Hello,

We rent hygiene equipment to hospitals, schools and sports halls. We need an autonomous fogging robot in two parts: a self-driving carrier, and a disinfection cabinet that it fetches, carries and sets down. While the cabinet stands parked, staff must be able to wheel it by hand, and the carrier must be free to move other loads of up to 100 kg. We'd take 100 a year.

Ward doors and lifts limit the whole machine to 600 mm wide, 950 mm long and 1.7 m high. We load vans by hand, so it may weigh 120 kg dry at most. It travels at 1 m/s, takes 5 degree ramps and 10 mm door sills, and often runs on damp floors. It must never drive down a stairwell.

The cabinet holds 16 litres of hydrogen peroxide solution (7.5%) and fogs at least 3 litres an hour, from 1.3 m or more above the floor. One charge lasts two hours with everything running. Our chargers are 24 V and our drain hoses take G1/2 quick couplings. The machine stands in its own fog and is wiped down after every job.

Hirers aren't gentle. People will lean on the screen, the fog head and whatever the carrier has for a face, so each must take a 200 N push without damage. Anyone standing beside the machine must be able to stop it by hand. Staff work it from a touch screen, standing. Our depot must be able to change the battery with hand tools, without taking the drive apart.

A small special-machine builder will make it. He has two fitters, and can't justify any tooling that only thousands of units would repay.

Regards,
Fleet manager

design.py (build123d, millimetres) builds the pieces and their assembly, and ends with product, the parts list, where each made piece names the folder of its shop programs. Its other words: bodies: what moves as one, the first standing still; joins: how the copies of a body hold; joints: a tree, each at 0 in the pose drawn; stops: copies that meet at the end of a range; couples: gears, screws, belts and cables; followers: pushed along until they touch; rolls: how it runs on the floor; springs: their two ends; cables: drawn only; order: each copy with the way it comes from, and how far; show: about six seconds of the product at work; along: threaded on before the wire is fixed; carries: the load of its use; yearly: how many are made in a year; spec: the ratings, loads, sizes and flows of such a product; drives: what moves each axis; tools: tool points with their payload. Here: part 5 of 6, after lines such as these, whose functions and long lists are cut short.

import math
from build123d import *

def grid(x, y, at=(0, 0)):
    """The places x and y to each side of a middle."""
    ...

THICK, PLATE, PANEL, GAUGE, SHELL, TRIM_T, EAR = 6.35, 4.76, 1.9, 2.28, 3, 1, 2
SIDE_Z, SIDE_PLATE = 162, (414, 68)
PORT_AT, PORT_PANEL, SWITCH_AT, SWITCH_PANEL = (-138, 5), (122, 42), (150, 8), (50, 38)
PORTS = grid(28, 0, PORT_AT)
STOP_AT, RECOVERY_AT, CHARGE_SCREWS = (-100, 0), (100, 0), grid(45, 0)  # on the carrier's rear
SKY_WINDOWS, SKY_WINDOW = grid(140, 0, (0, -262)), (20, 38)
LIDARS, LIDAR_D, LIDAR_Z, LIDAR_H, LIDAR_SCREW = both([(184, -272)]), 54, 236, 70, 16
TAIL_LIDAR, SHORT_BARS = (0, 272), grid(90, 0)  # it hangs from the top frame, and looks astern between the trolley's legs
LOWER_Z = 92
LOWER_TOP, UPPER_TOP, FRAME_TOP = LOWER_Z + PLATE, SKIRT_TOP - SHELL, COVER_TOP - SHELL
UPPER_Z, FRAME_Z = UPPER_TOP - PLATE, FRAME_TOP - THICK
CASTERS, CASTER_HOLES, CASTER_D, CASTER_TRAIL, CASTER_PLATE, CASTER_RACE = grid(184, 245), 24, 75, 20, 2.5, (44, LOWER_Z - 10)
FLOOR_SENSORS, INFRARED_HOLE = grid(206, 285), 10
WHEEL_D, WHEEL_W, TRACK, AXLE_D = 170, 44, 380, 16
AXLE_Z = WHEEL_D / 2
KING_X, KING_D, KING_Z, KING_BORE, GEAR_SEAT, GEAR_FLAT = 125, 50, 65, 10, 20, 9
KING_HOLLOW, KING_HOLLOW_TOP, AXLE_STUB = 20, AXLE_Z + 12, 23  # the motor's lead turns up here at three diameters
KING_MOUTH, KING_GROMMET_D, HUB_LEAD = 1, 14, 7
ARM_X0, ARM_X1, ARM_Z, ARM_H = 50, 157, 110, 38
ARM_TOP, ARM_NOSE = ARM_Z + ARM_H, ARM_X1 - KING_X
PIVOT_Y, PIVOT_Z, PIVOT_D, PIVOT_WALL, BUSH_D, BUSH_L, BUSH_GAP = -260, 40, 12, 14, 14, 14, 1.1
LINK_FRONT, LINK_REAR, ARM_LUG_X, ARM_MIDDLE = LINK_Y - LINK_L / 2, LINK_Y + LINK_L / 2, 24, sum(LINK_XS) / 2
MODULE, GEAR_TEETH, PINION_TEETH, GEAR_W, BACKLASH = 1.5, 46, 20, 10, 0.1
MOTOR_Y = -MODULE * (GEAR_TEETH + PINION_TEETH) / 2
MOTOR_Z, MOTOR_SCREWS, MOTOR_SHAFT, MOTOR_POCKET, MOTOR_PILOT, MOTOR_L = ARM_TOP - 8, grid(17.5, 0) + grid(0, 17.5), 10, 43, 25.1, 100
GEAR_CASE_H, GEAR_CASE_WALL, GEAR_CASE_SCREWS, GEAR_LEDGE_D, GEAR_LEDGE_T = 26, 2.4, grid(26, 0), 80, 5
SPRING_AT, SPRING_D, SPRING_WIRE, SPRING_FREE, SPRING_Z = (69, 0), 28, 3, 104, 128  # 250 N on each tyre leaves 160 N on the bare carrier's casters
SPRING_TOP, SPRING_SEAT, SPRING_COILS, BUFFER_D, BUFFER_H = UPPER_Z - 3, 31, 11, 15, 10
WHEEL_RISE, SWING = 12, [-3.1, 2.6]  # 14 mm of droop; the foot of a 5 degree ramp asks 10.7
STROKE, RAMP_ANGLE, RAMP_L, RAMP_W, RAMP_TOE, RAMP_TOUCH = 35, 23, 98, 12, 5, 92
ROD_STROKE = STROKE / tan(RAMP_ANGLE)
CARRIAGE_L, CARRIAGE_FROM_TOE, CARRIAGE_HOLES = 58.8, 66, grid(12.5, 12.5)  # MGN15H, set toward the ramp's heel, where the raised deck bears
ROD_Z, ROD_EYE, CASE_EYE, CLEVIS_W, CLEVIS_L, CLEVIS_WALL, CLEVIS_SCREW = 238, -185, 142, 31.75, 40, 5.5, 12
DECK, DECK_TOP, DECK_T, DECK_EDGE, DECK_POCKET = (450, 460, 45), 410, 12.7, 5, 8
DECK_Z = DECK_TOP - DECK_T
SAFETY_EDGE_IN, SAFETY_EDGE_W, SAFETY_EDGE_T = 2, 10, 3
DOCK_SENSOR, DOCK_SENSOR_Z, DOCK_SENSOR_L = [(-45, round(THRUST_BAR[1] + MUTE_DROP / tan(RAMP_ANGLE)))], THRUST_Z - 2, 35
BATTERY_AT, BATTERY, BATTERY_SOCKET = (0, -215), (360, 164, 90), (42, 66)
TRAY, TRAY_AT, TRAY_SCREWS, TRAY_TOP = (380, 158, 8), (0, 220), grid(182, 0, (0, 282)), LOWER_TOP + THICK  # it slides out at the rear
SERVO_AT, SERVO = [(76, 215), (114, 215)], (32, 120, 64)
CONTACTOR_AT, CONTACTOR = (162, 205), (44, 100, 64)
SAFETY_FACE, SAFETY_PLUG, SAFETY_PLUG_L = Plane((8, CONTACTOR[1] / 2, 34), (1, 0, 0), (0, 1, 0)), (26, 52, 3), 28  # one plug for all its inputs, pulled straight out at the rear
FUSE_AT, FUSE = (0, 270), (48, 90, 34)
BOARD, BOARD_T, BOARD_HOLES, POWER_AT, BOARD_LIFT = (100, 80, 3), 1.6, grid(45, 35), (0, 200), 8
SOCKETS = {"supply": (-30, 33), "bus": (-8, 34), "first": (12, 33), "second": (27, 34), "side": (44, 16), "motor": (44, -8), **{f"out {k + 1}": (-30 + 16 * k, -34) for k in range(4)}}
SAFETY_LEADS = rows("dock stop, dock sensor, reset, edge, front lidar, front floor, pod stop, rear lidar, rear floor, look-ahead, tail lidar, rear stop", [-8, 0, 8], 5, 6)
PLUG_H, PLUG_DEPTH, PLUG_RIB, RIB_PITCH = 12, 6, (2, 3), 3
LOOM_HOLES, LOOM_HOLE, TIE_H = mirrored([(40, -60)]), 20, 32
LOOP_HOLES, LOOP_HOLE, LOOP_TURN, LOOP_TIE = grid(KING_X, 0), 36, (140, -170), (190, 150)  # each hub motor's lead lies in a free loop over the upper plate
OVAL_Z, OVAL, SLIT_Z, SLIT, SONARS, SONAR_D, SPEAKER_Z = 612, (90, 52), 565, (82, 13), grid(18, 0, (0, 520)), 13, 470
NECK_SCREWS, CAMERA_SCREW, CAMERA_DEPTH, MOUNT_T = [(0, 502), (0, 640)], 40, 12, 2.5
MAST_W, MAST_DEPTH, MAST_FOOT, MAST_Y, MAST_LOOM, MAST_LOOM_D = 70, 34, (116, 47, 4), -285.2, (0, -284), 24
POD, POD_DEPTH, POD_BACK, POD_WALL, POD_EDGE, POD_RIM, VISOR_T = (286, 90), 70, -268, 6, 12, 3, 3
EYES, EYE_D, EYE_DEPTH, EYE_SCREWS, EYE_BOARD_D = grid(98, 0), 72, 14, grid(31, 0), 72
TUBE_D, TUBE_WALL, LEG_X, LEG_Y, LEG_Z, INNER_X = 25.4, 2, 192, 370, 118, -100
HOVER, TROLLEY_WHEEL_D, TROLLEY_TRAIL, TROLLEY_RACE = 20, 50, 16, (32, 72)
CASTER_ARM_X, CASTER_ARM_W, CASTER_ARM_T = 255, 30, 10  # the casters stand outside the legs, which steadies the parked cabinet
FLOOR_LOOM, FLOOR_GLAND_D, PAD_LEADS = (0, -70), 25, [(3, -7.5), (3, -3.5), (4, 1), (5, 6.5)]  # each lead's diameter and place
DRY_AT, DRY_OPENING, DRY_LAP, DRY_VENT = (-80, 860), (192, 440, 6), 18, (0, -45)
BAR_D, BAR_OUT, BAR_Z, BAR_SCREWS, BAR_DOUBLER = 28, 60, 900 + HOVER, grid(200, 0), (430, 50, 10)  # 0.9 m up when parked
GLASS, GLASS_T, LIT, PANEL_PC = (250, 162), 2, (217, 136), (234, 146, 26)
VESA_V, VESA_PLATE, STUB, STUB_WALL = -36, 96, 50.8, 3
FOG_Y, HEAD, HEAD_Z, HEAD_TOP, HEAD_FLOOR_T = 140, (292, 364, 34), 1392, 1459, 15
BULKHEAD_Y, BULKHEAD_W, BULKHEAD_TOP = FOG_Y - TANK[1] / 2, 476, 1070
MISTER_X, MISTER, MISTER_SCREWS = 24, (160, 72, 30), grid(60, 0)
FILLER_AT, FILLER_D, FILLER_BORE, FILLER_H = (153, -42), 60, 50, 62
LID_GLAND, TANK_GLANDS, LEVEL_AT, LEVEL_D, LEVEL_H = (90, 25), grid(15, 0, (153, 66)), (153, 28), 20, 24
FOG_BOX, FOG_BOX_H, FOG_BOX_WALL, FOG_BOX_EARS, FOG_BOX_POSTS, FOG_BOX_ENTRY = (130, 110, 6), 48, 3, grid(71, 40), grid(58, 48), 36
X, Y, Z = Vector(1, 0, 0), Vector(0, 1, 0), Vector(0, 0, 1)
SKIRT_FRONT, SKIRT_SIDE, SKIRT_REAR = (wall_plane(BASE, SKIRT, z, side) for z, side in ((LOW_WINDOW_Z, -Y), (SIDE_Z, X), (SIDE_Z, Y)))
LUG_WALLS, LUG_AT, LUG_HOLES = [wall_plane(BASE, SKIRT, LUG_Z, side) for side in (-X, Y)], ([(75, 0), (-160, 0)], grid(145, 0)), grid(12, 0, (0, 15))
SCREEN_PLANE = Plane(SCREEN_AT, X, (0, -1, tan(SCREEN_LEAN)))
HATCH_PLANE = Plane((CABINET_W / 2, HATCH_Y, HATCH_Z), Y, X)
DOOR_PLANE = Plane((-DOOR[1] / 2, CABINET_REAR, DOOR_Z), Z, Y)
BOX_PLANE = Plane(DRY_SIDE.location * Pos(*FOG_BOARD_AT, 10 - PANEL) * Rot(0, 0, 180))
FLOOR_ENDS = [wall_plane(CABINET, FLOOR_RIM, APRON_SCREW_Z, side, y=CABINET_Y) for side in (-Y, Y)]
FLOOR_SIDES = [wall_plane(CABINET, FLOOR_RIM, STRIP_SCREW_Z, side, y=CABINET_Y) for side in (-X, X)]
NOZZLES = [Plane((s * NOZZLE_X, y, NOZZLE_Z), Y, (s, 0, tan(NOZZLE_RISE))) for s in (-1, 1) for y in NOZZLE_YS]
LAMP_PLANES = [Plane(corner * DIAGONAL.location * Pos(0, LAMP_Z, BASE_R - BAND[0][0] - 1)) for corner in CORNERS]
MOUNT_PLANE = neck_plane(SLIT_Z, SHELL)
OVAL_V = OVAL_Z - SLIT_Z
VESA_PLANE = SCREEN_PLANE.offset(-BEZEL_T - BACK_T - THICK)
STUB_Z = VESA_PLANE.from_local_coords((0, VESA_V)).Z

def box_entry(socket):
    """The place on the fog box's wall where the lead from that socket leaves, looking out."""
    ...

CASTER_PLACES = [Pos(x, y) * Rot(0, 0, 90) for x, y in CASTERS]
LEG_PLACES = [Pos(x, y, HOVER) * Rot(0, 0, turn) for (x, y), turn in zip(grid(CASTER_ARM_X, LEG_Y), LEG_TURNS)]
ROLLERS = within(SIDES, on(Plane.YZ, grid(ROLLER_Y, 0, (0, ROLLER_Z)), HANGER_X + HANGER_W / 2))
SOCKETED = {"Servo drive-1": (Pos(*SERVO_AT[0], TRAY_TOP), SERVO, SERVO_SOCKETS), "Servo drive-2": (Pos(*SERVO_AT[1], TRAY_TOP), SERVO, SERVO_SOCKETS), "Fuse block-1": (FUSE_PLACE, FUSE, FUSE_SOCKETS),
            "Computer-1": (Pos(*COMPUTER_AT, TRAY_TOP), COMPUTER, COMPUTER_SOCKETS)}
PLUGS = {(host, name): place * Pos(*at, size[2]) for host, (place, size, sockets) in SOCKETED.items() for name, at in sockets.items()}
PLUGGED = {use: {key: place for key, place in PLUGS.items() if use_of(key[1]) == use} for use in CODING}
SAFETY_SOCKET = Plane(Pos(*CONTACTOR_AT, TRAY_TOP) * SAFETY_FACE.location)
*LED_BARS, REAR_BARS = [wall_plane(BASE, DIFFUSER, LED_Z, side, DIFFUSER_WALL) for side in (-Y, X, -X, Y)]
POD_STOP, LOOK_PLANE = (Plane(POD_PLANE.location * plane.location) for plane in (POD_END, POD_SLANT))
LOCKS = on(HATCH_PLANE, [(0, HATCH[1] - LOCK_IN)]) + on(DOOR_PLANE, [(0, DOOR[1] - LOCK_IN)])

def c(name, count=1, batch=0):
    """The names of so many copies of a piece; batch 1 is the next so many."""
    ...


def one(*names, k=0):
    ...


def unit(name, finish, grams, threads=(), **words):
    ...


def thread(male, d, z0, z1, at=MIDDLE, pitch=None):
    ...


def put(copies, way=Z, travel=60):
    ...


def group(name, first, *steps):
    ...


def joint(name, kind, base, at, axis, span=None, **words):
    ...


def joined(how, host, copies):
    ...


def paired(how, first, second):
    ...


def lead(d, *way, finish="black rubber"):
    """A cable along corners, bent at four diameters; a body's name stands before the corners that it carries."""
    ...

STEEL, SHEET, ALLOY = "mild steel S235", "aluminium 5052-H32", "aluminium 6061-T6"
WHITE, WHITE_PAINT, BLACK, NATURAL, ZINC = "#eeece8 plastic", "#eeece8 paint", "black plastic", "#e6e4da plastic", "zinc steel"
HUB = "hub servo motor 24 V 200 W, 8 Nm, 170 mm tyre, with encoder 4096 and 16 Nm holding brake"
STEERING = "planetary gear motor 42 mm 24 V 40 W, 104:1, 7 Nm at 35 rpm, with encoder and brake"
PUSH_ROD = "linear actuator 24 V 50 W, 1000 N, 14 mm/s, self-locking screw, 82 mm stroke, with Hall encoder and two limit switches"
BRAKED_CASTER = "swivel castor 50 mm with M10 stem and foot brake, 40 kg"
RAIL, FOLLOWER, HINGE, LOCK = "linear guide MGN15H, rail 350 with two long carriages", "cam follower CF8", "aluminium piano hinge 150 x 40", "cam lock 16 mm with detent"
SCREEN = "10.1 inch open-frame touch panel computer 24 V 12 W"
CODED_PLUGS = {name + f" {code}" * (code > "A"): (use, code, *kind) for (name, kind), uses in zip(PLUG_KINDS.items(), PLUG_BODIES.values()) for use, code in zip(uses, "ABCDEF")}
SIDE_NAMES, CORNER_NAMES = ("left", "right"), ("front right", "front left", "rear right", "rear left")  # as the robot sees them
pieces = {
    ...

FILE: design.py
    "Braked caster stem": unit(BRAKED_CASTER, ZINC, 70, thread(True, 10, LEG_Z - CASTER_ARM_T - HOVER, LEG_Z - CASTER_ARM_T - HOVER + 15)),
    "Braked caster fork": unit(BRAKED_CASTER, ZINC, 80),
    "Braked caster wheel": unit(BRAKED_CASTER, "#3e3c38 plastic", 40),
    "Hub stator": unit(HUB, "steel", 1500),
    "Hub rotor": unit(HUB, "aluminium", 1100),
    "Tyre": unit(HUB, "#555555 plastic", 450),
    "Steering motor": unit(STEERING, "steel", 720, thread(False, 4, 0, -8, MOTOR_SCREWS)),
    "Steering shaft": unit(STEERING, "steel", 25),
    "Push rod case": unit(PUSH_ROD, "aluminium", 850),
    "Push rod": unit(PUSH_ROD, "stainless steel", 150),
    "Rail": unit(RAIL, "steel", 370),
    "Carriage": unit(RAIL, "steel", 92, thread(False, 3, 16, 12, CARRIAGE_HOLES)),
    "Follower stud": unit(FOLLOWER, "steel", 13, thread(True, 8, -10, -20)),
    "Follower roller": unit(FOLLOWER, "steel", 16),
    "Guide bearing": unit("flanged linear plain bearing, LMK16 size, polymer lined", "aluminium", 50),
    "Battery": unit("LiFePO4 battery pack 25.6 V 40 Ah with BMS protection, thermistor and 60 A fuse", "#27476e plastic", 9600),
    "Computer": unit("fanless quad-core navigation computer 24 V 20 W, IP54, with IMU, Wi-Fi, CAN, two USB 3, three Ethernet and two serial ports and a speaker output", "aluminium", 650),
    "Servo drive": unit("two-channel servo drive 24 V, 15 A and 30 A peak, IP54, CAN, with SSI input, brake outputs and brake release input", "#303030 paint", 330),
    "Safety contactor": unit("two-channel safety controller, IP54, CAN, with 24 V 60 A contactor and second pole on flying leads, and muting, stop and reset inputs in one 48-pole socket", "#e0b020 plastic", 380),
    "Fuse block": unit("fuse and relay box 24 V, IP54, with minus bar: fuses 30, 25, 25, 20, 15 and five of 5 A, two 30 A relays and a two-pole changeover relay 8 A", BLACK, 220),
    **{name: unit(f"locking {kind}, coding {code}", colour, grams) for name, (_, code, kind, colour, grams) in CODED_PLUGS.items()},
    "Safety plug": unit("sealed 48-pole harness plug with locking lever", BLACK, 45),
    "Lidar": unit("2D lidar 24 V 3 W, 25 m, with a protective field output that opens on a fault", BLACK, 170, thread(False, 4, 0, 11, grid(LIDAR_SCREW, 0))),
    "Camera": unit("stereo depth camera module, USB 5 V 2 W", BLACK, 35),
    "Sonar capsule": unit("ultrasonic range sensor 13 mm, 5 V, serial", BLACK, 3),
    "Speaker": unit("loudspeaker 36 mm 2 W", BLACK, 15),
    "Low sensor": unit("infrared obstacle and homing sensor 3.3 V", BLACK, 20),
    "Sky sensor": unit("infrared distance sensor 3.3 V", BLACK, 3),
    "Floor sensor": unit("infrared drop sensor 24 V, whose output opens where it sees no floor", BLACK, 4),
    "Look-ahead sensor": unit("time-of-flight drop sensor 12 mm, 24 V, 2 m, a row of eight zones 45 degrees wide, whose output opens where one sees no floor", BLACK, 6),
    "Lamp LED": unit("LED indicator 10 mm 24 V 0.5 W with resistor", "clear", 2),
    "LED bar": unit("self-adhesive blue LED bar 280 mm 24 V 2 W", WHITE, 15),
    "Short LED bar": unit("self-adhesive blue LED bar 100 mm 24 V 0.7 W", WHITE, 6),
    "Stem LED ring": unit("clip-on blue LED ring 50 mm 24 V 1 W", WHITE, 8),
    "Reset button": unit("push button 16 mm 24 V", "#2a3230 plastic", 12, thread(True, 16, 0, -14, pitch=1)),
    "Charge socket": unit("charging socket 16 mm 24 V 15 A, recessed contacts", BLACK, 14, thread(True, 16, 0, -14, pitch=1)),
    "Main switch": unit("rotary battery switch 22 mm 24 V 60 A", "#8c1c18 plastic", 45, thread(True, 22, 0, -14, pitch=1)),
    "Stop button": unit("emergency stop button 22 mm, two break contacts", "red plastic", 35, thread(True, 22, 0, -14, pitch=1)),
    "Pod stop button": unit("emergency stop button 16 mm, two break contacts", "red plastic", 20, thread(True, 16, 0, -14, pitch=1)),
    "Recovery switch": unit("key switch 16 mm 24 V 5 A, three positions", "chrome", 25, thread(True, 16, 0, -14, pitch=1)),
    "Charge contacts": unit("charging contact plate, two poles 24 V 30 A", "#6a5a3a plastic", 90, thread(False, 4, 0, 8, CHARGE_SCREWS)),
    "Dock contacts": unit("spring contact block, ten poles 24 V 20 A, 4 mm travel", BLACK, 45),
    "Dock pads": unit("contact pad block, ten poles 24 V 20 A", BLACK, 40),
    "Hinge frame leaf": unit(HINGE, WHITE_PAINT, 16, material=SHEET),
    "Hinge door leaf": unit(HINGE, WHITE_PAINT, 14, material=SHEET),
    "Lock barrel": unit(LOCK, "chrome", 16, thread(True, 16, 0, -14, pitch=1)),
    "Lock plug": unit(LOCK, "blackened steel", 9, thread(False, 4, -16, -7)),
    "Lock cam": unit("cranked lock cam 28 mm, square 7", ZINC, 12),
    "Antenna": unit("puck antenna 38 mm, M16 stud", "#8c8a88 plastic", 25, thread(True, 16, 0, -14, pitch=1)),
    "Panel computer": unit(SCREEN, "#0c0c10 plastic", 620),
    "Display": unit(SCREEN, "#d4d6fa plastic", 130),
    "Gas probe": unit("hydrogen peroxide and humidity probe M12, 3.3 V", "stainless steel", 40, thread(True, 12, 0, -22, pitch=1)),
    "Converter": unit("potted step-up converter 24 V to 48 V 6 A with enable input", "aluminium", 480),
    "Blower": unit("in-line blower fan 24 V 12 W, 50 mm outlet, potted to IP68, with guard", BLACK, 220),
    "Mist maker": unit("ultrasonic mist maker 48 V 250 W, ten discs of 1.7 MHz, 4 L/h, with dry-run cut-out", "stainless steel", 900, thread(False, 4, 0, 9, MISTER_SCREWS), material="stainless steel 316"),
    "Pump": unit("submersible PP pump 24 V 8 W, 120 L/h, with strainer and 12 mm hose barb", NATURAL, 130, material="PP"),
    "Drain valve": unit("submersible PVDF solenoid valve 24 V 4 W, normally open", NATURAL, 80, thread(True, 12, 0, 8, pitch=1.5)),
    "Level sensor": unit("PVDF float gauge M20 x 1.5, 400 long, with a dial that needs no power and a 3.3 V sender", BLACK, 90, thread(True, LEVEL_D, 0, -14, pitch=1.5)),  # read through the hatch; full at 16 litres
    "Filler cap": unit("vented filler cap M60 x 3 with PTFE liner", "blue plastic", 25, thread(False, FILLER_D, -16, 0, pitch=3), material="HDPE"),
    "Air elbow": unit("silicone elbow hose 50 mm, 90 degrees", "blue plastic", 130, material="silicone"),
    "Riser sleeve": unit("silicone coupling hose 50 x 200", "blue plastic", 150, material="silicone"),
    "Hose clip": unit("stainless hose clip 50 to 70", "stainless steel", 22),
    "Push bar": unit("tubular aluminium handle 28 mm, 400 between its M8 threads", "black paint", 450, thread(False, 8, 0, 16, BAR_SCREWS)),
}

bodies = {"carrier": []}
joints, joins, stops, couples, springs, drives, modules = [], [], [], [], [], [], []

for k, (side, s) in enumerate(zip(SIDE_NAMES, (1, -1))):
    arm, steering, pinion, wheel = (f"{side} {part}" for part in ("arm", "steering", "pinion", "wheel"))
    link = ("Swing arm-1", "Right swing arm-1")[k]
    bodies[arm] = [link] + one("Steering motor", "Gear case", "Angle sensor", k=k) + c("Gear case screw", 2, k) + c("Pivot bush", 2, k) + c("Bearing outer ring", 2, k) + c("Motor screw", 4, k)
    bodies[arm] += c("Arm link", 2, k) + c("Link dowel", 2, k) + c("Link screw", 4, k)
    bodies[steering] = one("Kingpin", "Kingpin grommet", "Steering gear", "Gear key", "Gear set screw", "Hub stator", k=k) + c("Bearing inner ring", 2, k) + c("Axle set screw", 2, k)
    bodies[pinion] = one("Steering shaft", "Steering pinion", "Pinion key", "Pinion set screw", "Angle magnet", k=k)
    bodies[wheel] = one("Hub rotor", "Tyre", k=k)
    joints += [joint(arm, "hinge", "carrier", (s * ARM_MIDDLE, PIVOT_Y, PIVOT_Z), X, SWING),  # the wheel droops into a dip and rises over a sill
               joint(steering, "hinge", arm, (s * KING_X, 0, ARM_Z + ARM_H / 2), Z * s, [-3, 100]),  # at 90 both wheels run sideways in one line, and steer 10 degrees each way
               joint(pinion, "hinge", arm, (s * KING_X, MOTOR_Y, MOTOR_Z), Z * s),
               joint(wheel, "hinge", steering, (s * TRACK / 2, 0, AXLE_Z), X)]
    stops += [{"joint": arm, "at": at, "between": [link, f"Buffer-{n + k}"]} for at, n in zip(SWING, (1, 3))]
    couples += [{"follows": pinion, "drive": steering, "ratio": -GEAR_TEETH / PINION_TEETH, "between": one("Steering pinion", "Steering gear", k=k)}]
    springs += [{"copy": f"Wheel spring-{k + 1}", "from": [arm, [s * SPRING_AT[0], 0, SPRING_Z]], "to": ["carrier", [s * SPRING_AT[0], 0, SPRING_TOP]]}]
    drives += [{"joint": wheel, "by": one("Hub stator", "Hub rotor", k=k), "rated": 8, "peak": 16, "speed": 675, "brake": True},
               {"joint": steering, "by": one("Steering motor", "Steering shaft", k=k), "rated": 15, "peak": 25, "speed": 90, "brake": True}]
    outer, inner, bushes, blocks, legs, dowels = (c(name, 2, k) for name in ("Bearing outer ring", "Bearing inner ring", "Pivot bush", "Pivot block", "Arm link", "Link dowel"))
    joins += joined("press", link, outer) + paired("press", bushes + dowels, 2 * legs) + joined("press", f"Kingpin-{k + 1}", inner + one("Kingpin grommet", k=k)) + [[*one("Angle magnet", "Steering shaft", k=k), "glue"]]
    modules += [group(f"{side} inner link", legs[0], put(bushes[0], X * s), put(dowels[0])), group(f"{side} outer link", legs[1], put(bushes[1], X * -s), put(dowels[1])),
                group(f"{side} fork", one("Pivot pin", k=k), put(blocks[0], X * -s), put(blocks[1], X * s), put(f"@{side} inner link", X * -s), put(f"@{side} outer link", X * s)),  # the pin lines links and blocks up
                # The kingpin stands on its head for all three pressings, and none loads the balls: a sleeve drives the lower inner ring home;
                # a split plate between head and bearing backs the outer ring as it enters the arm; a flat punch takes both rings of the upper bearing
                group(f"{side} kingpin", one("Kingpin", k=k), put([outer[0], inner[0]], Z, 80)),
                group(f"{side} drive", link, put(f"@{side} kingpin", -Z, 130), put([outer[1], inner[1]]), put(f"@{side} fork", -Z), put(c("Link screw", 4, k)),
                      put(one("Steering motor", "Steering shaft", k=k), -Z, 80), put(c("Motor screw", 4, k)), put(one("Gear key", "Pinion key", k=k), X * s),
                      put(one("Steering gear", k=k)), put(one("Gear set screw", k=k), X * -s), put(one("Steering pinion", k=k)), put(one("Pinion set screw", k=k), X * -s), put(one("Angle magnet", k=k)),
                      put(one("Gear case", k=k)), put(one("Angle sensor", k=k)), put(c("Gear case screw", 2, k)), put(one("Hub stator", "Hub rotor", "Tyre", k=k), X * s, 80), put(c("Axle set screw", 2, k), -Z),
                      put(one("Kingpin grommet", k=k))),
                {"put": [f"@{side} drive"], "path": [[0, 38, 0], [0, 0, -200]]}]

for kind, base, corners, places, d, trail in (("Caster", "carrier", CORNER_NAMES, CASTER_PLACES, CASTER_D, CASTER_TRAIL),
                                              ("Trolley caster", "trolley", CORNER_NAMES[:2], LEG_PLACES[:2], TROLLEY_WHEEL_D, TROLLEY_TRAIL),
                                              ("Braked caster", "trolley", CORNER_NAMES[2:], LEG_PLACES[2:], TROLLEY_WHEEL_D, TROLLEY_TRAIL)):
    for k, (corner, place) in enumerate(zip(corners, places)):
        swivel, wheel = f"{corner} {kind.lower()}", f"{corner} {kind.lower()} wheel"
        bodies[swivel], bodies[wheel] = one(f"{kind} fork", k=k), one(f"{kind} wheel", k=k)
        joints += [joint(swivel, "hinge", base, (place * Pos(0, 0, (CASTER_RACE if base == "carrier" else TROLLEY_RACE)[1] - 3)).position, Z), joint(wheel, "hinge", swivel, (place * Pos(trail, 0, d / 2)).position, -Plane(place).y_dir)]

for k, place in enumerate(ROLLERS):
    bodies[f"roller {k + 1}"] = one("Follower roller", k=k)
    joints += [joint(f"roller {k + 1}", "hinge", "deck", (place * Pos(0, 0, 6)).position, X)]

for k, (name, plane, leaf, leaves, swing) in enumerate((("hatch", HATCH_PLANE, "Hatch-1", [1], 179), ("rear door", DOOR_PLANE, "Rear door-1", [2, 3], 180))):
    bodies[name] = [leaf, f"Lock barrel-{k + 1}", f"Panel nut-{k + 3}", *[f"Hinge door leaf-{n}" for n in leaves]]
    bodies[f"{name} lock"] = one("Lock plug", "Lock cam", "Cam screw", k=k)
    joints += [joint(name, "hinge", "trolley", plane.origin, plane.x_dir, [0, swing], after={f"{name} lock": 90}, holds_by="hand"),
               joint(f"{name} lock", "hinge", name, LOCKS[k].position, plane.z_dir, holds_by=one("Lock barrel", "Lock plug", k=k))]
    stops += [{"joint": name, "at": 0, "between": [leaf, c("Door stop", 2, k)[0]]}]

bodies["slider"] = one("Thrust plate", "Front clevis", "Push rod", "Clevis bolt", "Clevis nut") + c("Carriage", 4) + c("Carriage screw", 16) + c("Ramp", 4) + c("Ramp screw", 8) + c("Clevis screw", 2)
bodies["deck"] = (one("Lift frame", "Deck", "Dock contacts", "Safety edge") + c("Follower nut", 4) + c("Roller hanger", 4) + c("Hanger screw", 8) + c("Follower stud", 4) + c("Guide rod", 4) + c("Guide rod screw", 4)
                  + c("Deck screw", 4) + c("Docking pin", 2) + c("Docking pin screw", 2) + c("Dock contact screw", 2))
bodies["trolley"] = (
    one("Long hoop", "Rear hoop", "Inner hoop", "Low rail", "Rung", "Docking pan", "Dock pads", "Apron", "Cabinet floor", "Front panel", "Rear panel", "Hatch side", "Plain side", "Roof",
        "Antenna", "Screen stub", "Head plate", "Head grommet", "Screen back", "Screen bezel", "Panel computer", "Display", "Stem", "Stem LED ring", "Head floor", "Head cap", "Probe tube", "Probe guard",
        "Gas probe", "Riser", "Bulkhead", "Fog board", "Converter", "Blower", "Tank", "Tank mat", "Filler neck", "Filler cap", "Level sensor", "Tank flange", "Basin", "Basin lid", "Baffle", "Mist maker",
        "Feed pipe", "Pump", "Overflow pipe", "Drain valve", "Air elbow", "Riser sleeve", "Roof doubler", "Screen doubler", "Bar doubler", "Push bar", "Dry bay cover", "Probe seal", "Drain coupling", "Drain seal",
        "Drain boss", "Feed hose", "Overflow hose", "Overflow clip", "Docking bush", "Slotted bush", "Sheet grommet", "Gland nut", "Floor gland", "Floor gland nut", "Fog box", "Fog box lid")
    + ["Stop button-2", "Stop button-3", "Switch nut-3", "Switch nut-4", "Panel nut-5"] + c("Board screw", 4, 1) + c("Tie mount", 5, 1)
    + [copy for name, count in {
        "Cross tube": 3, "Caster arm": 4, "Bar screw": 2, "Trolley caster stem": 2, "Dock pad screw": 2, "Dock pad nut": 2, "Roof grommet": 1, "Frame bolt": 6, "Frame nut": 6, "Floor nut": 13, "Apron screw": 4,
        "Seam nut": 12, "Seam screw": 12, "Side strip": 2, "Strip screw": 6, "Air filter": 2, "Hinge frame leaf": 3, "VESA screw": 4, "Bezel screw": 4, "Stem spacer": 4, "Stem screw": 4,
        "Outlet": 4, "Bulkhead screw": 3, "Bulkhead nut": 8, "Standoff": 4, "Dry bay screw": 4, "Tank strap": 2, "Tank strap screw": 4, "Cable gland": 3, "Gasket": 2,
        "Lid screw": 6, "Lid spigot": 2, "Mist maker screw": 2, "Hose clip": 4, "Braked caster stem": 2, "Bolt sleeve": 6, "Screen grommet": 2, "Dry cover nut": 6, "Dry cover screw": 6,
        "Lid sleeve": 6, "Lid washer": 6, "Feed clip": 2, "Door stop": 4, "Screen plate": 2, "Stub screw": 4, "Head plate screw": 4, "Head screw": 4, "Fog box screw": 4, "Fog box lid screw": 4}.items() for copy in c(name, count)])

joints = [joint("push rod", "slide", "carrier", (0, ROD_EYE, ROD_Z), Y, [0, ROD_STROKE], moves="slider"),
          joint("lift", "slide", "carrier", (0, 0, DECK_Z), Z, [-STROKE, 0], moves="deck"),
          joint("dock", "slide", "deck", (0, 0, DECK_TOP), Z, [0, STROKE - HOVER], moves="trolley", lifts_off=True, after={"push rod": ROD_STROKE}), *joints]

plugs = {f"{name}-{k + 1}": host for name, (use, *_) in CODED_PLUGS.items() for k, (host, _) in enumerate(PLUGGED[use])}

joins += [
    # TIG welds of the trolley, the hood and the neck post; hinges and door stops are spot welded, the bolt sleeves dressed flush
    *joined("weld", "Long hoop-1", c("Cross tube", 3) + one("Rung", "Low rail") + ["Caster arm-1", "Caster arm-3"]),
    *joined("weld", "Rear hoop-1", c("Cross tube", 3) + ["Caster arm-4"]),
    *joined("weld", "Inner hoop-1", one("Rung", "Low rail", "Cross tube")), ["Caster arm-2", "Low rail-1", "weld"],
    *paired("weld", c("Bolt sleeve", 6), 3 * one("Long hoop", "Rear hoop")), *paired("weld", one("Roof doubler", "Screen doubler", "Bar doubler"), one("Roof", "Front panel", "Front panel")),
    *joined("weld", "Docking pan-1", one("Docking bush", "Slotted bush")), *joined("weld", "Neck post-1", one("Neck foot", "Neck cap")),
    *joined("weld", "Roof-1", one("Front panel", "Rear panel")), *joined("weld", "Screen stub-1", c("Screen plate", 2)),
    *joined("weld", "Hatch side-1", c("Door stop", 2)), *joined("weld", "Rear panel-1", c("Door stop", 2, 1)),
    *paired("weld", c("Hinge frame leaf", 3), one("Hatch side", "Rear panel", "Rear panel")), *paired("weld", c("Hinge door leaf", 3), one("Hatch", "Rear door", "Rear door")),

    # Hot-air welds of the wetted plastics
    *joined("weld", "Tank-1", one("Tank flange", "Drain boss")), ["Filler neck-1", "Tank flange-1", "weld"], *joined("weld", "Basin-1", one("Feed pipe", "Overflow pipe")),
    *joined("weld", "Basin lid-1", c("Lid spigot", 2) + one("Baffle")),
    *joined("weld", "Head floor-1", one("Riser", "Probe tube", "Head cap")), *joined("weld", "Head cap-1", c("Outlet", 4)),
    # Bonded trim, windows and small sensors
    *joined("glue", "Skirt-1", one("Side plate", "Port panel", "Switch panel", "Low window", "Low sensor")),
    *paired("glue", c("Corner pad", 4) + c("Seam tab", 3), one("Side cover", "Skirt", "Rear cover", "Rear cover", "Skirt", "Skirt", "Rear cover")),
    *paired("glue", c("Tie mount", 10), 4 * one("Upper plate") + one("Top frame") + 4 * one("Bulkhead") + one("Roof")), *paired("glue", c("Battery cushion", 2), c("Battery clamp", 2)),
    *joined("glue", "Black band-1", c("Turn lamp", 2) + c("Tail lamp", 2) + c("Lamp LED", 4) + one("Light band")), *joined("glue", "Light band-1", c("LED bar", 3) + c("Short LED bar", 2)),
    *joined("glue", "Top frame-1", c("Sky window", 2) + c("Sky sensor", 2)), *joined("glue", "Lower plate-1", c("Floor sensor", 4)), ["Safety edge-1", "Deck-1", "glue"],
    *joined("glue", "Sensor mount-1", one("Neck front", "Oval window", "Slit window", "Speaker")),
    *joined("glue", "Eye pod-1", one("Touch strip") + c("Look-ahead sensor", 2)), *joined("glue", "Visor-1", c("Eye ring", 2) + c("Visor post", 2)), *paired("glue", c("Eye mask", 2) + c("Pupil", 2), 2 * c("Eye ring", 2)),
    *paired("glue", one("Panel computer", "Display", "Tank mat"), one("Screen bezel", "Panel computer", "Cabinet floor")),
    *paired("glue", c("Air filter", 2), one("Dry bay cover", "Hatch side")),  # on self-adhesive hook tape, so that they peel off
    *joined("glue", "Neck front-1", c("Sonar capsule", 2)),
    # Rubber grommets, clinch nuts and standoffs are pressed in
    *joined("press", "Upper plate-1", c("Plate grommet", 2) + c("Loop grommet", 2) + c("Lidar grommet", 2)),
    *paired("press", one("Neck grommet", "Roof grommet", "Head grommet") + c("Screen grommet", 2), one("Top frame", "Roof doubler", "Head plate", "Screen doubler", "Screen plate")),
    *joined("press", "Cabinet floor-1", c("Floor nut", 13)),
    *joined("press", "Bulkhead-1", c("Bulkhead nut", 8) + c("Standoff", 4) + ["Sheet grommet-1"]),
    *joined("press", "Plain side-1", c("Dry cover nut", 6)), *joined("press", "Front panel-1", c("Seam nut", 6)), *joined("press", "Rear panel-1", c("Seam nut", 6, 1)),
    *paired("press", plugs, plugs.values()), ["Safety plug-1", "Safety contactor-1", "press"],  # they latch
    *joined("clamp", "Feed hose-1", c("Feed clip", 2)), ["Overflow clip-1", "Overflow hose-1", "clamp"], ["Stem LED ring-1", "Riser-1", "clamp"],
    *paired("clamp", c("Hose clip", 4), one("Riser sleeve", "Air elbow", "Air elbow", "Riser sleeve")),
    *paired("press", one("Riser sleeve", "Air elbow", "Feed hose", "Feed hose", "Overflow hose"), c("Lid spigot", 2) + one("Feed pipe", "Pump", "Overflow pipe")),  # pushed on, and held by their clips
]

SIDE_OUT, REAR_OUT, FACE_OUT, SCREEN_OUT = SKIRT_SIDE.z_dir, SKIRT_REAR.z_dir, MOUNT_PLANE.z_dir, SCREEN_PLANE.z_dir


def lock_steps(k, out):
    return [put(one("Lock barrel", "Lock plug", k=k), out), put(f"Panel nut-{k + 3}", -out), put(one("Lock cam", k=k), -out), put(one("Cam screw", k=k), -out)]


order = [
    {"put": ["Lower plate-1"]}, put(c("Floor sensor", 4), -Z),
    *[put(one("Caster plate", "Caster fork", "Caster wheel", k=k), -Z) for k in range(4)], put(c("Caster screw", 16)), put(c("Caster nut", 16), -Z, 80),
    put(c("Buffer", 2)), *modules, put(c("Block screw", 8)), put(c("Pivot set screw", 4), -Z),
    group("electrics", "Tray-1", put("Splash guard-1"), put(c("Splash guard screw", 2)), put(c("Board spacer", 4)), put("Power board-1"), put(c("Board screw", 4)),
          put(one("Computer", "Safety contactor", "Fuse block") + c("Servo drive", 2), Z, 120), put(c("Unit screw", 10), Z, 120)),
    put("@electrics", Y, 180), put(c("Tray screw", 2), Z, 120),
    *[group(f"clamp {k + 1}", f"Battery clamp-{k + 1}", put(f"Battery cushion-{k + 1}", X * s)) for k, s in enumerate((1, -1))],
    put("@clamp 2", Z, 120), put(c("Battery screw", 2, 1), Z, 120), put("Battery-1", -X, 420), put("@clamp 1", -X, 80), put(c("Battery screw", 2), Z, 120),
    put(c("Frame post", 7), Z, 120), put(c("Post screw", 7), -Z),
    group("ramps", "Thrust plate-1", put(c("Ramp", 4) + one("Front clevis")), put(c("Ramp screw", 8) + c("Clevis screw", 2), -Z)),
    group("upper deck", "Upper plate-1", put(c("Plate grommet", 2) + c("Loop grommet", 2) + c("Tie mount", 2)), put(c("Tie mount", 2, 1) + one("Dock sensor"), -Z), put("Dock sensor nut-1", -Z), put("Dock sensor nut-2"),
          put(c("Spring post", 2) + c("Lidar grommet", 2), -Z), put(c("Spring post screw", 2)), put(c("Buffer", 2, 1) + c("Cover lug", 4), -Z), put(c("Lug screw", 8), -Z),
          put(["Rail-1", "Carriage-1", "Carriage-3"]), put(["Rail-2", "Carriage-2", "Carriage-4"]),
          {**put(c("Rail screw", 10)), "aside": {copy: [0, by, 0] for copy, by in zip(c("Carriage", 4), (8, 8, -22, -22))}},  # each carriage is slid between two screws
          put("@ramps"), put(c("Carriage screw", 16)), put("Rear clevis-1"), put(c("Clevis screw", 2, 1), -Z),
          put(c("Lidar riser", 2) + c("Cover pillar", 4)), put(c("Lidar", 2)), put(c("Lidar screw", 4) + c("Pillar screw", 4), -Z)),
    put(c("Wheel spring", 2), Z, 80), put("@upper deck", Z, 80), put(c("Post screw", 13)[7:]), put(list(plugs), Z, 90), put("Safety plug-1", Y),
    put(one("Push rod case", "Push rod")), put(c("Clevis bolt", 2), -X, 50), put(c("Clevis nut", 2), X, 20),
    group("follower", "Lift frame-1", put(c("Roller hanger", 4), -Z), put(c("Hanger screw", 8)),
          *[put(one("Follower stud", "Follower roller", k=k), X if k < 2 else -X) for k in range(4)], put(c("Follower nut", 2), -X, 20), put(c("Follower nut", 2, 1), X, 20)),
    group("top frame", "Top frame-1", put(c("Guide bearing", 4) + c("Sky sensor", 2) + ["Neck grommet-1", "Tie mount-5", "Lidar-3"], -Z), put(c("Guide bearing screw", 16), -Z), put(c("Tail lidar screw", 2)),
          put(c("Catch", 4)), put(c("Catch screw", 8), -Z), put(c("Guide rod", 4), Z, 100), put("@follower", -Z), put(c("Guide rod screw", 4), -Z)),
    group("skirt", "Skirt-1", put("Corner pad-2", LAMP_PLANES[1].z_dir), put("Seam tab-1", Y), put("Seam tab-2", -X),
          put("Side plate-1", SIDE_OUT), put(one("Port panel", "Switch panel"), SIDE_OUT), put(one("Reset button", "Charge socket", "Main switch"), SIDE_OUT),
          put(c("Panel nut", 2) + ["Switch nut-1"], -SIDE_OUT), put("Low window-1", -Y), put("Low sensor-1", Y)),
    put("@skirt", Z, 380), put(c("Skirt screw", 5)), put(c("Band spacer", 4)),
    group("black band", "Black band-1", *[put(copy, p.z_dir) for lamps in (c("Lamp LED", 4), c("Turn lamp", 2) + c("Tail lamp", 2)) for copy, p in zip(lamps, LAMP_PLANES)]),
    put("@black band", Z, 220), put(c("Band screw", 4)),
    group("light band", "Light band-1", *[put(f"LED bar-{k + 1}", -p.z_dir) for k, p in enumerate(LED_BARS)], put(c("Short LED bar", 2), -REAR_BARS.z_dir)),
    put("@light band", Z, 160), put("@top frame", Z, 120), put(c("Frame screw", 4)), put("Top cover-1", Z, 120), put(c("Sky window", 2)),
    group("mast", "Neck foot-1", put("Neck post-1"), put("Neck cap-1")),
    put("@mast"), put(c("Neck post screw", 4)), put("Eye pod-1"), put(c("Pod screw", 2), -Z), put(c("Pod nut", 2), Z, 20), put("Pod stop button-1", -X),
    {"put": ["Panel nut-7"], "path": [[30, 0, 0], [0, -80, 0]]}, put(c("Look-ahead sensor", 2), LOOK_PLANE.z_dir),
    group("eyes", "Visor-1", put(c("Eye ring", 2) + c("Visor post", 2), Y), put(c("Eye mask", 2) + c("Pupil", 2), -Y), put(c("Eye board", 2), Y), put(c("Eye screw", 4), Y)),
    put("@eyes", -Y, 80), put(c("Visor screw", 2), Y), put("Touch strip-1"),
    group("sensors", "Sensor mount-1", put(c("Camera", 2) + one("Speaker"), -FACE_OUT), put(c("Camera screw", 4), -FACE_OUT)),
    group("face", "Neck front-1", put("@sensors", Y), put(one("Oval window", "Slit window") + c("Sonar capsule", 2), -Y)),
    put("@face", -Y, 90), put("Neck rear-1", Y), put(c("Neck screw", 2), Y),
    put("Well plate-1"), put(c("Cover screw", 4)),
    group("deck", "Deck-1", put(c("Docking pin", 2)), put(c("Docking pin screw", 2) + one("Dock contacts"), -Z), put(c("Dock contact screw", 2) + one("Safety edge"), -Z)),
    put("@deck"), put(c("Deck screw", 4)),
    group("rear cover", "Rear cover-1", *[put(f"Corner pad-{k + 1}", LAMP_PLANES[k].z_dir) for k in (2, 3)], put("Seam tab-3", X),
          put(one("Stop button", "Charge contacts", "Recovery switch"), REAR_OUT), put(["Switch nut-2", "Panel nut-6"] + c("Charge contact screw", 2), -REAR_OUT)),
    group("side cover", "Side cover-1", put("Corner pad-1", LAMP_PLANES[0].z_dir)),
    put("@rear cover", Y, 130), put(c("Service screw", 2, 1), REAR_OUT), put("@side cover", -X, 100), put(c("Service screw", 2), LUG_WALLS[0].z_dir),

    group("pan", "Docking pan-1", put(one("Docking bush", "Slotted bush")), put("Dock pads-1"), put(c("Dock pad screw", 2), -Z), put(c("Dock pad nut", 2))),
    group("floor", "Cabinet floor-1", *[put(c("Floor nut", 13)[a:b], -p.z_dir) for (a, b), p in zip(((0, 2), (2, 4), (4, 7), (7, 10), (10, 13)), [*FLOOR_ENDS, *FLOOR_SIDES, Plane.XY])],
          put("Floor gland-1"), put("Floor gland nut-1", -Z)),
    group("dry bay", "Bulkhead-1", put(c("Bulkhead nut", 4) + c("Standoff", 4) + ["Sheet grommet-1"], -Y), put(c("Bulkhead nut", 4, 1), Y), put(["Fog box-1"] + c("Tie mount", 9)[5:], -Y),
          put(c("Fog box screw", 4) + one("Fog board"), -Y), put(c("Board screw", 4, 1), -Y), put("Fog box lid-1", -Y), put(c("Fog box lid screw", 4), -Y)),
    group("basin", "Basin-1", put("Feed pipe-1", -Z, 100), put("Overflow pipe-1", Z, 150), put("Mist maker-1", Z, 150), put(c("Mist maker screw", 2) + one("Drain valve"), -Z), put("Gland nut-1", Z, 150),
          put(one("Feed hose", "Overflow hose"), -Z), put(one("Feed clip", "Overflow clip"), -Z, 300), put("Feed clip-2", -Z), put("Pump-1", -Z, 90)),
    group("basin lid", "Basin lid-1", put(c("Lid spigot", 2)), put("Baffle-1", -Z), put("Cable gland-3")),
    group("tank", "Tank-1", put("Tank flange-1"), put("Filler neck-1"), put("Drain boss-1", -Z), put(c("Cable gland", 2)), put("Level sensor-1", Z, 420), put("Drain seal-1", -Z), put("Drain coupling-1", -Z),
          put("Gasket-1"), put("@basin", Z, 440), put("Gasket-2"), put("@basin lid"), put(c("Lid sleeve", 6)), put(c("Lid washer", 6)), put(c("Lid screw", 6)), put("Filler cap-1"),
          put(one("Riser sleeve")), put(["Hose clip-1", "Hose clip-2"], Z, 120), put("Air elbow-1"), put("Hose clip-3", -Y), put("Hose clip-4")),
    group("cap", "Head cap-1", *[put(f"Outlet-{k + 1}", p.z_dir) for k, p in enumerate(NOZZLES)]),
    group("head stand", "Head plate-1", put(c("Stem spacer", 4) + one("Head grommet"), -Z), put(c("Head plate screw", 4))),
    group("head", "Head floor-1", put("Riser-1", -Z), put("Probe tube-1"), put("Probe seal-1"), put("@cap", Z, 80), put("Probe guard-1"), put("Gas probe-1", Z, 90),
          put("@head stand", -Z, 320), put(c("Head screw", 4), -Z), put("Stem LED ring-1", -Z, 320)),
    group("hatch side", "Hatch side-1", put(c("Door stop", 2), -X), put(one("Hinge frame leaf", "Hinge door leaf"), -X), put("Hatch-1", X), *lock_steps(0, X), put("Antenna-1", X), put(["Panel nut-5", "Air filter-2"], -X)),
    group("plain side", "Plain side-1", put(c("Dry cover nut", 6), X)), group("dry cover", "Dry bay cover-1", put("Air filter-1", X)),
    group("roof", "Roof-1", put("Roof doubler-1", -Z)),
    group("screen", "Screen bezel-1", put(one("Panel computer", "Display"), SCREEN_OUT)),
    group("screen arm", "Screen plate-2", put("Screen stub-1", -Y), put("Screen plate-1", SCREEN_OUT), put("Screen back-1", SCREEN_OUT), put(c("VESA screw", 4) + ["Screen grommet-2"], SCREEN_OUT),
          put("@screen", SCREEN_OUT), put(c("Bezel screw", 4), -SCREEN_OUT)),
    group("hood", "Front panel-1", put(c("Seam nut", 6), -Y, 10), put(one("Screen doubler", "Bar doubler"), Y), put("@roof"), put("Rear panel-1", -Z), put(c("Seam nut", 6, 1), Y, 10), put(c("Door stop", 2, 1), -Y),
          *[put(one("Hinge frame leaf", "Hinge door leaf", k=k), -Y) for k in (1, 2)], put("Rear door-1", Y), *lock_steps(1, Y), put("Stop button-2", Y), put("Switch nut-3", -Y),
          put("Stop button-3"), put(["Switch nut-4", "Tie mount-10"], -Z),
          put("@hatch side", X), put("@plain side", -X), put(c("Seam screw", 6), Y), put(c("Seam screw", 6, 1), -Y),
          put("Push bar-1", -Y), put(c("Bar screw", 2), Y), put("@screen arm", -Y), put(c("Stub screw", 4) + ["Screen grommet-1"], Y), put("Stem-1"), put("Roof grommet-1", -Z)),
    group("trolley", "Long hoop-1", put(c("Cross tube", 3) + one("Rung", "Low rail"), X), put("Inner hoop-1", X, 320), put("Rear hoop-1", X), put(c("Caster arm", 4), -Z), put(c("Bolt sleeve", 6)),
          *[put(one(f"{kind} caster stem", f"{kind} caster fork", f"{kind} caster wheel", k=k), -Z) for kind in ("Trolley", "Braked") for k in range(2)],
          put("Apron-1"), put("@floor", Z, 80), put("@pan", -Z, 450), put(c("Frame bolt", 6)), put(c("Frame nut", 6), -Z),
          *[put(c("Apron screw", 2, k), p.z_dir) for k, p in enumerate(FLOOR_ENDS)],
          put("@dry bay", Z, 90), put(c("Bulkhead screw", 3), Z, 90), put("Tank mat-1", Z, 90), {"put": ["@tank"], "path": [[0, 0, 34], [0, 20, 0], [0, 0, 620]]}, put(c("Tank strap", 2), Y, 320), put(c("Tank strap screw", 4), Y),
          put(one("Converter", "Blower"), -Y), put(c("Dry bay screw", 4), -Y),
          put("@hood", Z, 560), put("Side strip-1", -X), put("Side strip-2", X), *[put(c("Strip screw", 3, k), p.z_dir) for k, p in enumerate(FLOOR_SIDES)],
          put("@head", Z, 220),  # the riser is led into its sleeve, and the stem screws are tightened, through the dry bay's opening
          *[{"put": c("Stem screw", 4)[k::2], "path": [[0, 0, -60], [60 * s, 0, 0], [0, DRY_AT[0] - FOG_Y, 0], [0, 0, -200], [-400, 0, 0]]} for k, s in enumerate((-1, 1))],
          put("@dry cover", -X), put(c("Dry cover screw", 6), -X)),
    {"put": ["@trolley"], "path": [[0, 0, -HOVER], [-600, 0, 0]],  # the lift is lowered, and the trolley rolls in from the side
     "aside": {**{copy: [0, 0, -STROKE] for copy in bodies["deck"] + c("Follower roller", 4)}, **{copy: [0, ROD_STROKE, 0] for copy in bodies["slider"]}}},
]


def spot(plane, at=(0, 0), z=0.0):
    return tuple(plane.from_local_coords((*at, z)))


def from_plug(host, socket, z):
    x, y, top = PLUGS[host, socket].position
    return [(x, y, top + PLUG_H), (x, y, z)]


def to_plug(host, socket, z):
    return from_plug(host, socket, z)[::-1]


def from_power_board(socket, z, aside=0):
    x, y = POWER_AT[0] + SOCKETS[socket][0] + aside, POWER_AT[1] + SOCKETS[socket][1]
    return [(x, y, TRAY_TOP + BOARD_LIFT + BOARD_T), (x, y, z)]


def from_output(k, z):
    """From a switched output of the power board up through the window in the upper plate."""
    way = from_power_board(f"out {k}", 135)
    return [*way, (way[0][0], 198, 160), (way[0][0], 198, z)]


def to_safety(socket, z):
    """From height z down into the top of the safety controller's plug."""
    u, out = SAFETY_LEADS[socket]
    x, y, top = spot(SAFETY_SOCKET, (u, -SAFETY_PLUG[1] / 2), out)
    return [(x, y, z), (x, y, top)]


def down_to_safety(socket, z):
    """Through the window in the upper plate to that plug."""
    way = to_safety(socket, 186)
    return [(132, way[0][1] - 14, z), (132, way[0][1] - 14, 186), *way]


def from_fog_board(socket, out, aside=0):
    """From a socket through its entry in the box's wall, and so far on."""
    at = (SOCKETS[socket][0] + aside, SOCKETS[socket][1])
    return [spot(BOX_PLANE, at, BOARD_LIFT + BOARD_T), spot(BOX_PLANE, at, FOG_BOX_ENTRY), tuple(BOX_PLANE.from_local_coords(box_entry(socket).offset(out).origin + X * aside))]


def up_the_neck(lane):
    """Lane 0 is the bundle's core, and seven more lie round it."""
    a, b = (6 * bool(lane) * f(lane * math.tau / 7) for f in (math.cos, math.sin))
    return [(a - 137, 175, 250 + b), (a - 137, -228 + a, 250 + b), (-b, -228 + a, 250 + b), (-b, -228 + a, 324 + a), (-b, MAST_LOOM[1] + a, 324 + a), (-b, MAST_LOOM[1] + a, 400)]


def beside_the_post(x, y, z):
    return [(x, y, 450), (x, y, z)]


def from_the_deck(x):
    """The fixed end lies at half the stroke, so the free span only swings, and keeps its length."""
    return ["deck", (x, 0, DECK_Z - 4), (x, 0, DECK_LEADS_Z), (x, 50, DECK_LEADS_Z), "carrier", (x, 165, OVERHEAD)]


def from_the_pads(k):
    x, z = PAD_LEADS[k][1], DECK_TOP + 31
    return ["trolley", (x, 0, DECK_TOP + 12), (x, 0, z), (x, FLOOR_LOOM[1], z), (x, FLOOR_LOOM[1], 530)]


def to_the_tank(x, z):
    return [(x, -6, z - 70), (x, -6, z), (x, 90, z)]


def to_the_screen(x):
    return [(x, -190, STUB_Z), spot(VESA_PLANE, (x, VESA_V)), spot(SCREEN_PLANE, (x, VESA_V), -GLASS_T - PANEL_PC[2])]


def from_the_wheel(k, s):
    """The kingpin's grommet grips the lead; from there to the tie 0.6 m lie free, untwisted at half the steering's range, so it twists 90 degrees a metre each way."""
    (turn_x, turn_y), (tie_x, _) = LOOP_TURN, LOOP_TIE
    return [f"{SIDE_NAMES[k]} steering", (s * (KING_X + AXLE_STUB), 0, AXLE_Z), (s * KING_X, 0, AXLE_Z), (s * KING_X, 0, ARM_Z + ARM_H / 2),
            f"{SIDE_NAMES[k]} arm", (s * KING_X, 0, LOOP_Z), "carrier", *[(s * x, y, LOOP_Z) for x, y in ((turn_x, turn_y), (tie_x, turn_y), (tie_x, 208))]]


def from_the_steering(k, s):
    return [f"{SIDE_NAMES[k]} arm", (s * (KING_X - 20.5), MOTOR_Y, 80), (s * (KING_X - 40), MOTOR_Y, 80), "carrier", (s * 37, -60, 80), (s * 37, -60, 212)]


def from_the_angle_sensor(k, s):
    z = ARM_TOP + GEAR_CASE_H + 5
    return [f"{SIDE_NAMES[k]} arm", (s * KING_X, MOTOR_Y - 14, z), (s * KING_X, -95, z), "carrier", (s * 75, -95, z), (s * 43, -60, z), (s * 43, -60, 212)]


RIGHT, LEFT, FUSES, BRAIN = SOCKETED
FUSE_TOP, FUSE_END, PLUG_Z = TRAY_TOP + FUSE[2], FUSE[1] / 2, TRAY_TOP + SERVO[2] + PLUG_H / 2
CONTACTOR_TOP, CONTACTOR_REAR, LOOP_Z = TRAY_TOP + CONTACTOR[2], CONTACTOR_AT[1] + CONTACTOR[1] / 2, UPPER_TOP + TIE_H
TAIL_OUTLET = (TAIL_LIDAR[1] - LIDAR_D / 2, FRAME_Z - 14)
HUNG, OVERHEAD, DRY_Y = UPPER_Z - TIE_H, FRAME_Z - TIE_H, BULKHEAD_Y - PANEL - TIE_H
DECK_LEADS_Z, EDGE_Z = OVERHEAD + STROKE / 2, DECK_Z - SAFETY_EDGE_T / 2
SWITCH_POLES = [spot(SKIRT_SIDE, (SWITCH_AT[0] + u, SWITCH_AT[1]), -30) for u in (-5, 5)]
CAMERA_BACK, EYE_BACK = -MOUNT_T - CAMERA_DEPTH - 2, POD_DEPTH - VISOR_T - EYE_DEPTH

# Wiring. Every lead carries its own return; power leads are flat twin, and their plugs are fitted after threading.
# No mains comes aboard, so nothing is earthed. Every lead that leaves the tray has a plug there.
# Rails
#   25.6 V, 60 A   battery > main switch > fuse block; charged at 10 A by the side socket (fuse 15 A)
#                  or at 20 A by the rear contacts (30 A), whose relay the computer closes only at the charger
#   24 V, 60 A     fuse block > safety contactor > the fuse block's switched bar
#   24 V, 25 A     switched bar > each servo drive, by a fuse and a lead of its own (11 A, 22 A peak)
#   24 V, 20 A     switched bar > dock relay > dock contacts > dock pads > converter (12.6 A on a low battery)
#   24 V, 5 A      not switched, a fuse each: computer; power board; safety controller; recovery switch; dock relay > fog board and screen
#   48 V, 6 A      converter > mist maker, enabled by the fog board
#   5 V, 2 A       computer > cameras and sonars;  3.3 V, 0.5 A: made on each board for its controller and sensors
# The dock's ten poles: converter 2, fog board 2, CAN 2, and 2 for each channel of the cabinet's stop button
# Motors, brakes and encoders
#   hub motors (17 A peak), steering motors (5 A peak): one hybrid lead each, with encoder and brake; left on servo drive 2, right on 1
#   angle sensors: the same drives; a pinion turns 237 degrees over the steering's range, so the angle is known at switch-on
#   push rod (2.1 A), with its limit switches: the power board's bridge > the contactor's second pole > the fuse block's changeover relay at rest; its Hall encoder: the same board
#   blower, pump, drain valve, LED ring: outputs 1 to 4 of the fog board;  light band, turn lamps, tail lamps: outputs 1 to 4 of the power board
# Sensors and buttons
#   lidars, cameras, sonars, speaker: a socket each on the computer;  low and sky sensors: power board;  level sensor, gas probe: fog board;  antenna: panel computer
#   four stop buttons (the cabinet's two in series), reset button: safety controller, whose contactor cuts drives, lift and mist and drops the brakes; lamps and screen stay on
#   the lidars' field outputs, look-ahead and floor sensors, the deck's safety edge: the same controller, as protective stops
#     Forward it runs 1 m/s and stops within 0.53 m, filled and on a damp floor, 0.1 s of delay included; the look-ahead sensors warn 0.74 m before the casters.
#     On the ramps of its map it runs 0.6 m/s, and stops within 0.62 m downhill; backward, sideways and in turns it runs 0.1 m/s there, and stops within 26 mm.
#     Backward it runs 0.2 m/s and stops within 37 mm, sideways and in turns on the spot 0.15 m/s and within 26; the floor sensors warn 60 and 42 mm before the casters.
#   dock sensor: the same controller. It is on only with the lift 17 mm or more down, and only then is the cabinet's button muted and the dock relay open,
#     so the contacts part and meet dead and muted; a broken lead mutes nothing. The screen is shut down over CAN before a set-down.
#     A pick-up pauses at 19 mm down. Only a seated pan has closed the cabinet's stop loop by then; if it is open, the lift goes down again, still muted.
#   recovery switch, on its own unswitched fuse: one way feeds the drives' brake release inputs through the auxiliary pins of their supply plugs, for pushing;
#     the other, held against its spring, pulls in the changeover relay, which takes the push rod off bridge and contactor and runs it down from that fuse to its limit switch
#   CAN: computer - power board - servo drives, with a stub to the safety controller - dock - fog board - panel computer
cables = [
    lead(8, (-191, BATTERY_AT[1] + BATTERY_SOCKET[0] + 11, LOWER_TOP + BATTERY_SOCKET[1]), (-191, -121, HUNG), (21, -121, HUNG), (21, 136, HUNG), (160, 136, HUNG), SWITCH_POLES[0], finish="red plastic"),
    lead(8, SWITCH_POLES[1], (160, 146, HUNG), (54, 146, 175), (54, 215, 175), *to_plug(FUSES, "switch", 180), finish="red plastic"),
    *[lead(7, (FUSE_END, 286, z), (147, 286, z), (147, CONTACTOR_REAR, z), finish="red plastic") for z in (112, 120)],
    *[lead(d, (FUSE_END, 286, z), (147, 286, z), (147, CONTACTOR_REAR, z)) for d, z in ((3, 127), (4, 132))],
    lead(5, (36, 277, FUSE_TOP), (36, 277, 200), *to_plug(RIGHT, "supply", 200), finish="red plastic"),
    lead(5, (26, 277, FUSE_TOP), (26, 277, 208), *to_plug(LEFT, "supply", 208), finish="red plastic"),
    lead(4, *from_power_board("supply", 130), (-30, FUSE_AT[1] - FUSE[0] / 2, 130)),
    lead(4, (-36, 284, FUSE_TOP), (-36, 284, 158), (-73, 275, 166), *to_plug(BRAIN, "supply", 168)),
    lead(6, spot(SKIRT_REAR), (0, 298, SIDE_Z), *to_plug(FUSES, "charger", 174)),
    lead(3, spot(SKIRT_REAR, RECOVERY_AT, -24), (-100, 266, SIDE_Z), (-70, 260, 176), *to_plug(FUSES, "recovery", 176)),
    lead(5, spot(SKIRT_SIDE, PORTS[1], -23), (30, -108, 173), (30, 120, 173), (34, 215, 168), *to_plug(FUSES, "socket", 172)),
    lead(7, *from_the_deck(-8), (-8, 232, OVERHEAD), (-8, 232, 250), *to_plug(FUSES, "dock", 190)),

    lead(HUB_LEAD, *from_the_wheel(0, 1), *to_plug(LEFT, "wheel", LOOP_Z), finish="orange plastic"),
    lead(HUB_LEAD, *from_the_wheel(1, -1), (16, 208, LOOP_Z), *to_plug(RIGHT, "wheel", LOOP_Z), finish="orange plastic"),
    lead(5, *from_the_steering(0, 1), (37, 228, 212), *to_plug(LEFT, "steering", 212), finish="orange plastic"),
    lead(5, *from_the_steering(1, -1), (-37, 150, 212), (-37, 216, 220), *to_plug(RIGHT, "steering", 220), finish="orange plastic"),
    lead(3, *from_the_angle_sensor(0, 1), (43, 150, 212), (43, 241, 204), (95, 241, 204), *to_plug(LEFT, "angle", 204)),
    lead(3, *from_the_angle_sensor(1, -1), (-43, 150, 212), (-43, 224, 214), (50, 224, 226), *to_plug(RIGHT, "angle", 226)),
    lead(4, *from_power_board("motor", 186), (76, 186, 186), (150, 186, 186), (150, 186, CONTACTOR_TOP)),
    lead(4, (44, CASE_EYE - 22, 246), (44, 225, 246), *to_plug(FUSES, "lift", 240)),
    lead(3, *from_power_board("second", 248), (27, CASE_EYE - 22, 248)),

    lead(3, *from_plug(BRAIN, "bus", 166), *from_power_board("bus", 166, -2)[::-1]),
    lead(3, *from_power_board("bus", 140, 2), (20, 242, 140), (54, 242, 140), (54, 250, PLUG_Z), (66, 250, PLUG_Z)),
    lead(3, (86, 250, PLUG_Z), (104, 250, PLUG_Z)),
    lead(3, *from_plug(RIGHT, "bus", 190), (100, 241, 190), (150, 241, 186), (150, 241, CONTACTOR_TOP)),
    lead(3, *from_the_deck(1), (1, 210, OVERHEAD), (70, 240, 300), *to_plug(LEFT, "bus", 250)),
    lead(3, *from_the_deck(7), (7, 190, OVERHEAD), (110, 215, 300), *down_to_safety("dock stop", 270)),
    lead(2, "deck", (14, DECK[1] / 2 - SAFETY_EDGE_IN - SAFETY_EDGE_W, EDGE_Z), (14, 0, EDGE_Z), *from_the_deck(14)[2:], (14, 185, 308), (110, 230, 300), *down_to_safety("edge", 266)),
    lead(3, (*DOCK_SENSOR[0], DOCK_SENSOR_Z - DOCK_SENSOR_L), (*DOCK_SENSOR[0], 170), (-30, -90, 170), (-30, 126, 170), (0, 126, 183), (160, 126, 183), (162, 230, 176), *to_safety("dock sensor", 176)),
    lead(3, spot(SKIRT_REAR, (STOP_AT[0] - 10, 0), -26), (150, 291, 170), *to_safety("rear stop", 176)),
    lead(3, spot(SKIRT_SIDE, PORTS[0], -23), (198, -166, 167), (198, -116, 188), (26, -116, 188), (26, 134, 188), (178, 134, 188), *to_safety("reset", 176)),
    lead(3, (181, -272, LIDAR_Z), (181, -272, 200), (189, -262, 176), (192, -121, 188), (16, -121, 188), (16, 139, 188), (170, 139, 184), *to_safety("front lidar", 184)),
    lead(3, (-181, 272, LIDAR_Z), (-181, 272, 184), (-110, 285, 184), (120, 285, 184), (146, 279, 176), *to_safety("rear lidar", 175)),
    lead(3, (3, *TAIL_OUTLET), (3, 228, TAIL_OUTLET[1]), (60, 230, 322), (124, 238, 270), (126, 270, 230), (126, 270, 191), *to_safety("tail lidar", 191)),
    *[lead(2, *[(x - math.copysign(7, x), y, LOWER_Z - 4) for x, y in pair]) for pair in (FLOOR_SENSORS[:2], FLOOR_SENSORS[2:])],
    lead(2, (*FLOOR_SENSORS[1], LOWER_Z + 4), (*FLOOR_SENSORS[1], 182), (196, -240, 186), (196, -126, 192), (12, -126, 192), (12, 143, 191), (184, 143, 191), *to_safety("front floor", 191)),
    lead(2, (*FLOOR_SENSORS[3], LOWER_Z + 4), (*FLOOR_SENSORS[3], 178), *to_safety("rear floor", 178)),

    lead(4, (186, -272, LIDAR_Z), (186, -272, 190), (190, -272, 162), (188, -122, 180), (-16, -122, 182), (-16, 150, 182), (-87, 160, 176), (-87, 226, 176), *to_plug(BRAIN, "front lidar", 172)),
    lead(4, (-186, 272, LIDAR_Z), (-186, 272, 170), *to_plug(BRAIN, "rear lidar", 170)),
    lead(4, (-3, *TAIL_OUTLET), (-3, 226, TAIL_OUTLET[1]), (-127, 232, 322), *to_plug(BRAIN, "tail lidar", 230)),
    lead(3, spot(SKIRT_FRONT, (32, 0), -9), (189, -302, 171), (189, -260, 156), (189, -127, 174), (-24, -127, 177), (-24, 130, 177), (10, 150, 177), *from_power_board("first", 177, 2)[::-1]),
    lead(2, *from_power_board("first", 250, -2), (7, 215, 300), (168, 170, 300), (168, -242, 326), (*SKY_WINDOWS[1], 326), (*SKY_WINDOWS[1], FRAME_Z - 6)),
    lead(2, *[(x - math.copysign(7, x), y, FRAME_Z - 4) for x, y in SKY_WINDOWS]),
    lead(4, *from_plug(BRAIN, "lower camera", 245), *up_the_neck(5), *beside_the_post(14, -284, SLIT_Z), spot(MOUNT_PLANE, (14, 0), CAMERA_BACK)),
    lead(4, *from_plug(BRAIN, "upper camera", 245), *up_the_neck(6), *beside_the_post(14, -276, OVAL_Z), spot(MOUNT_PLANE, (14, OVAL_V), CAMERA_BACK)),
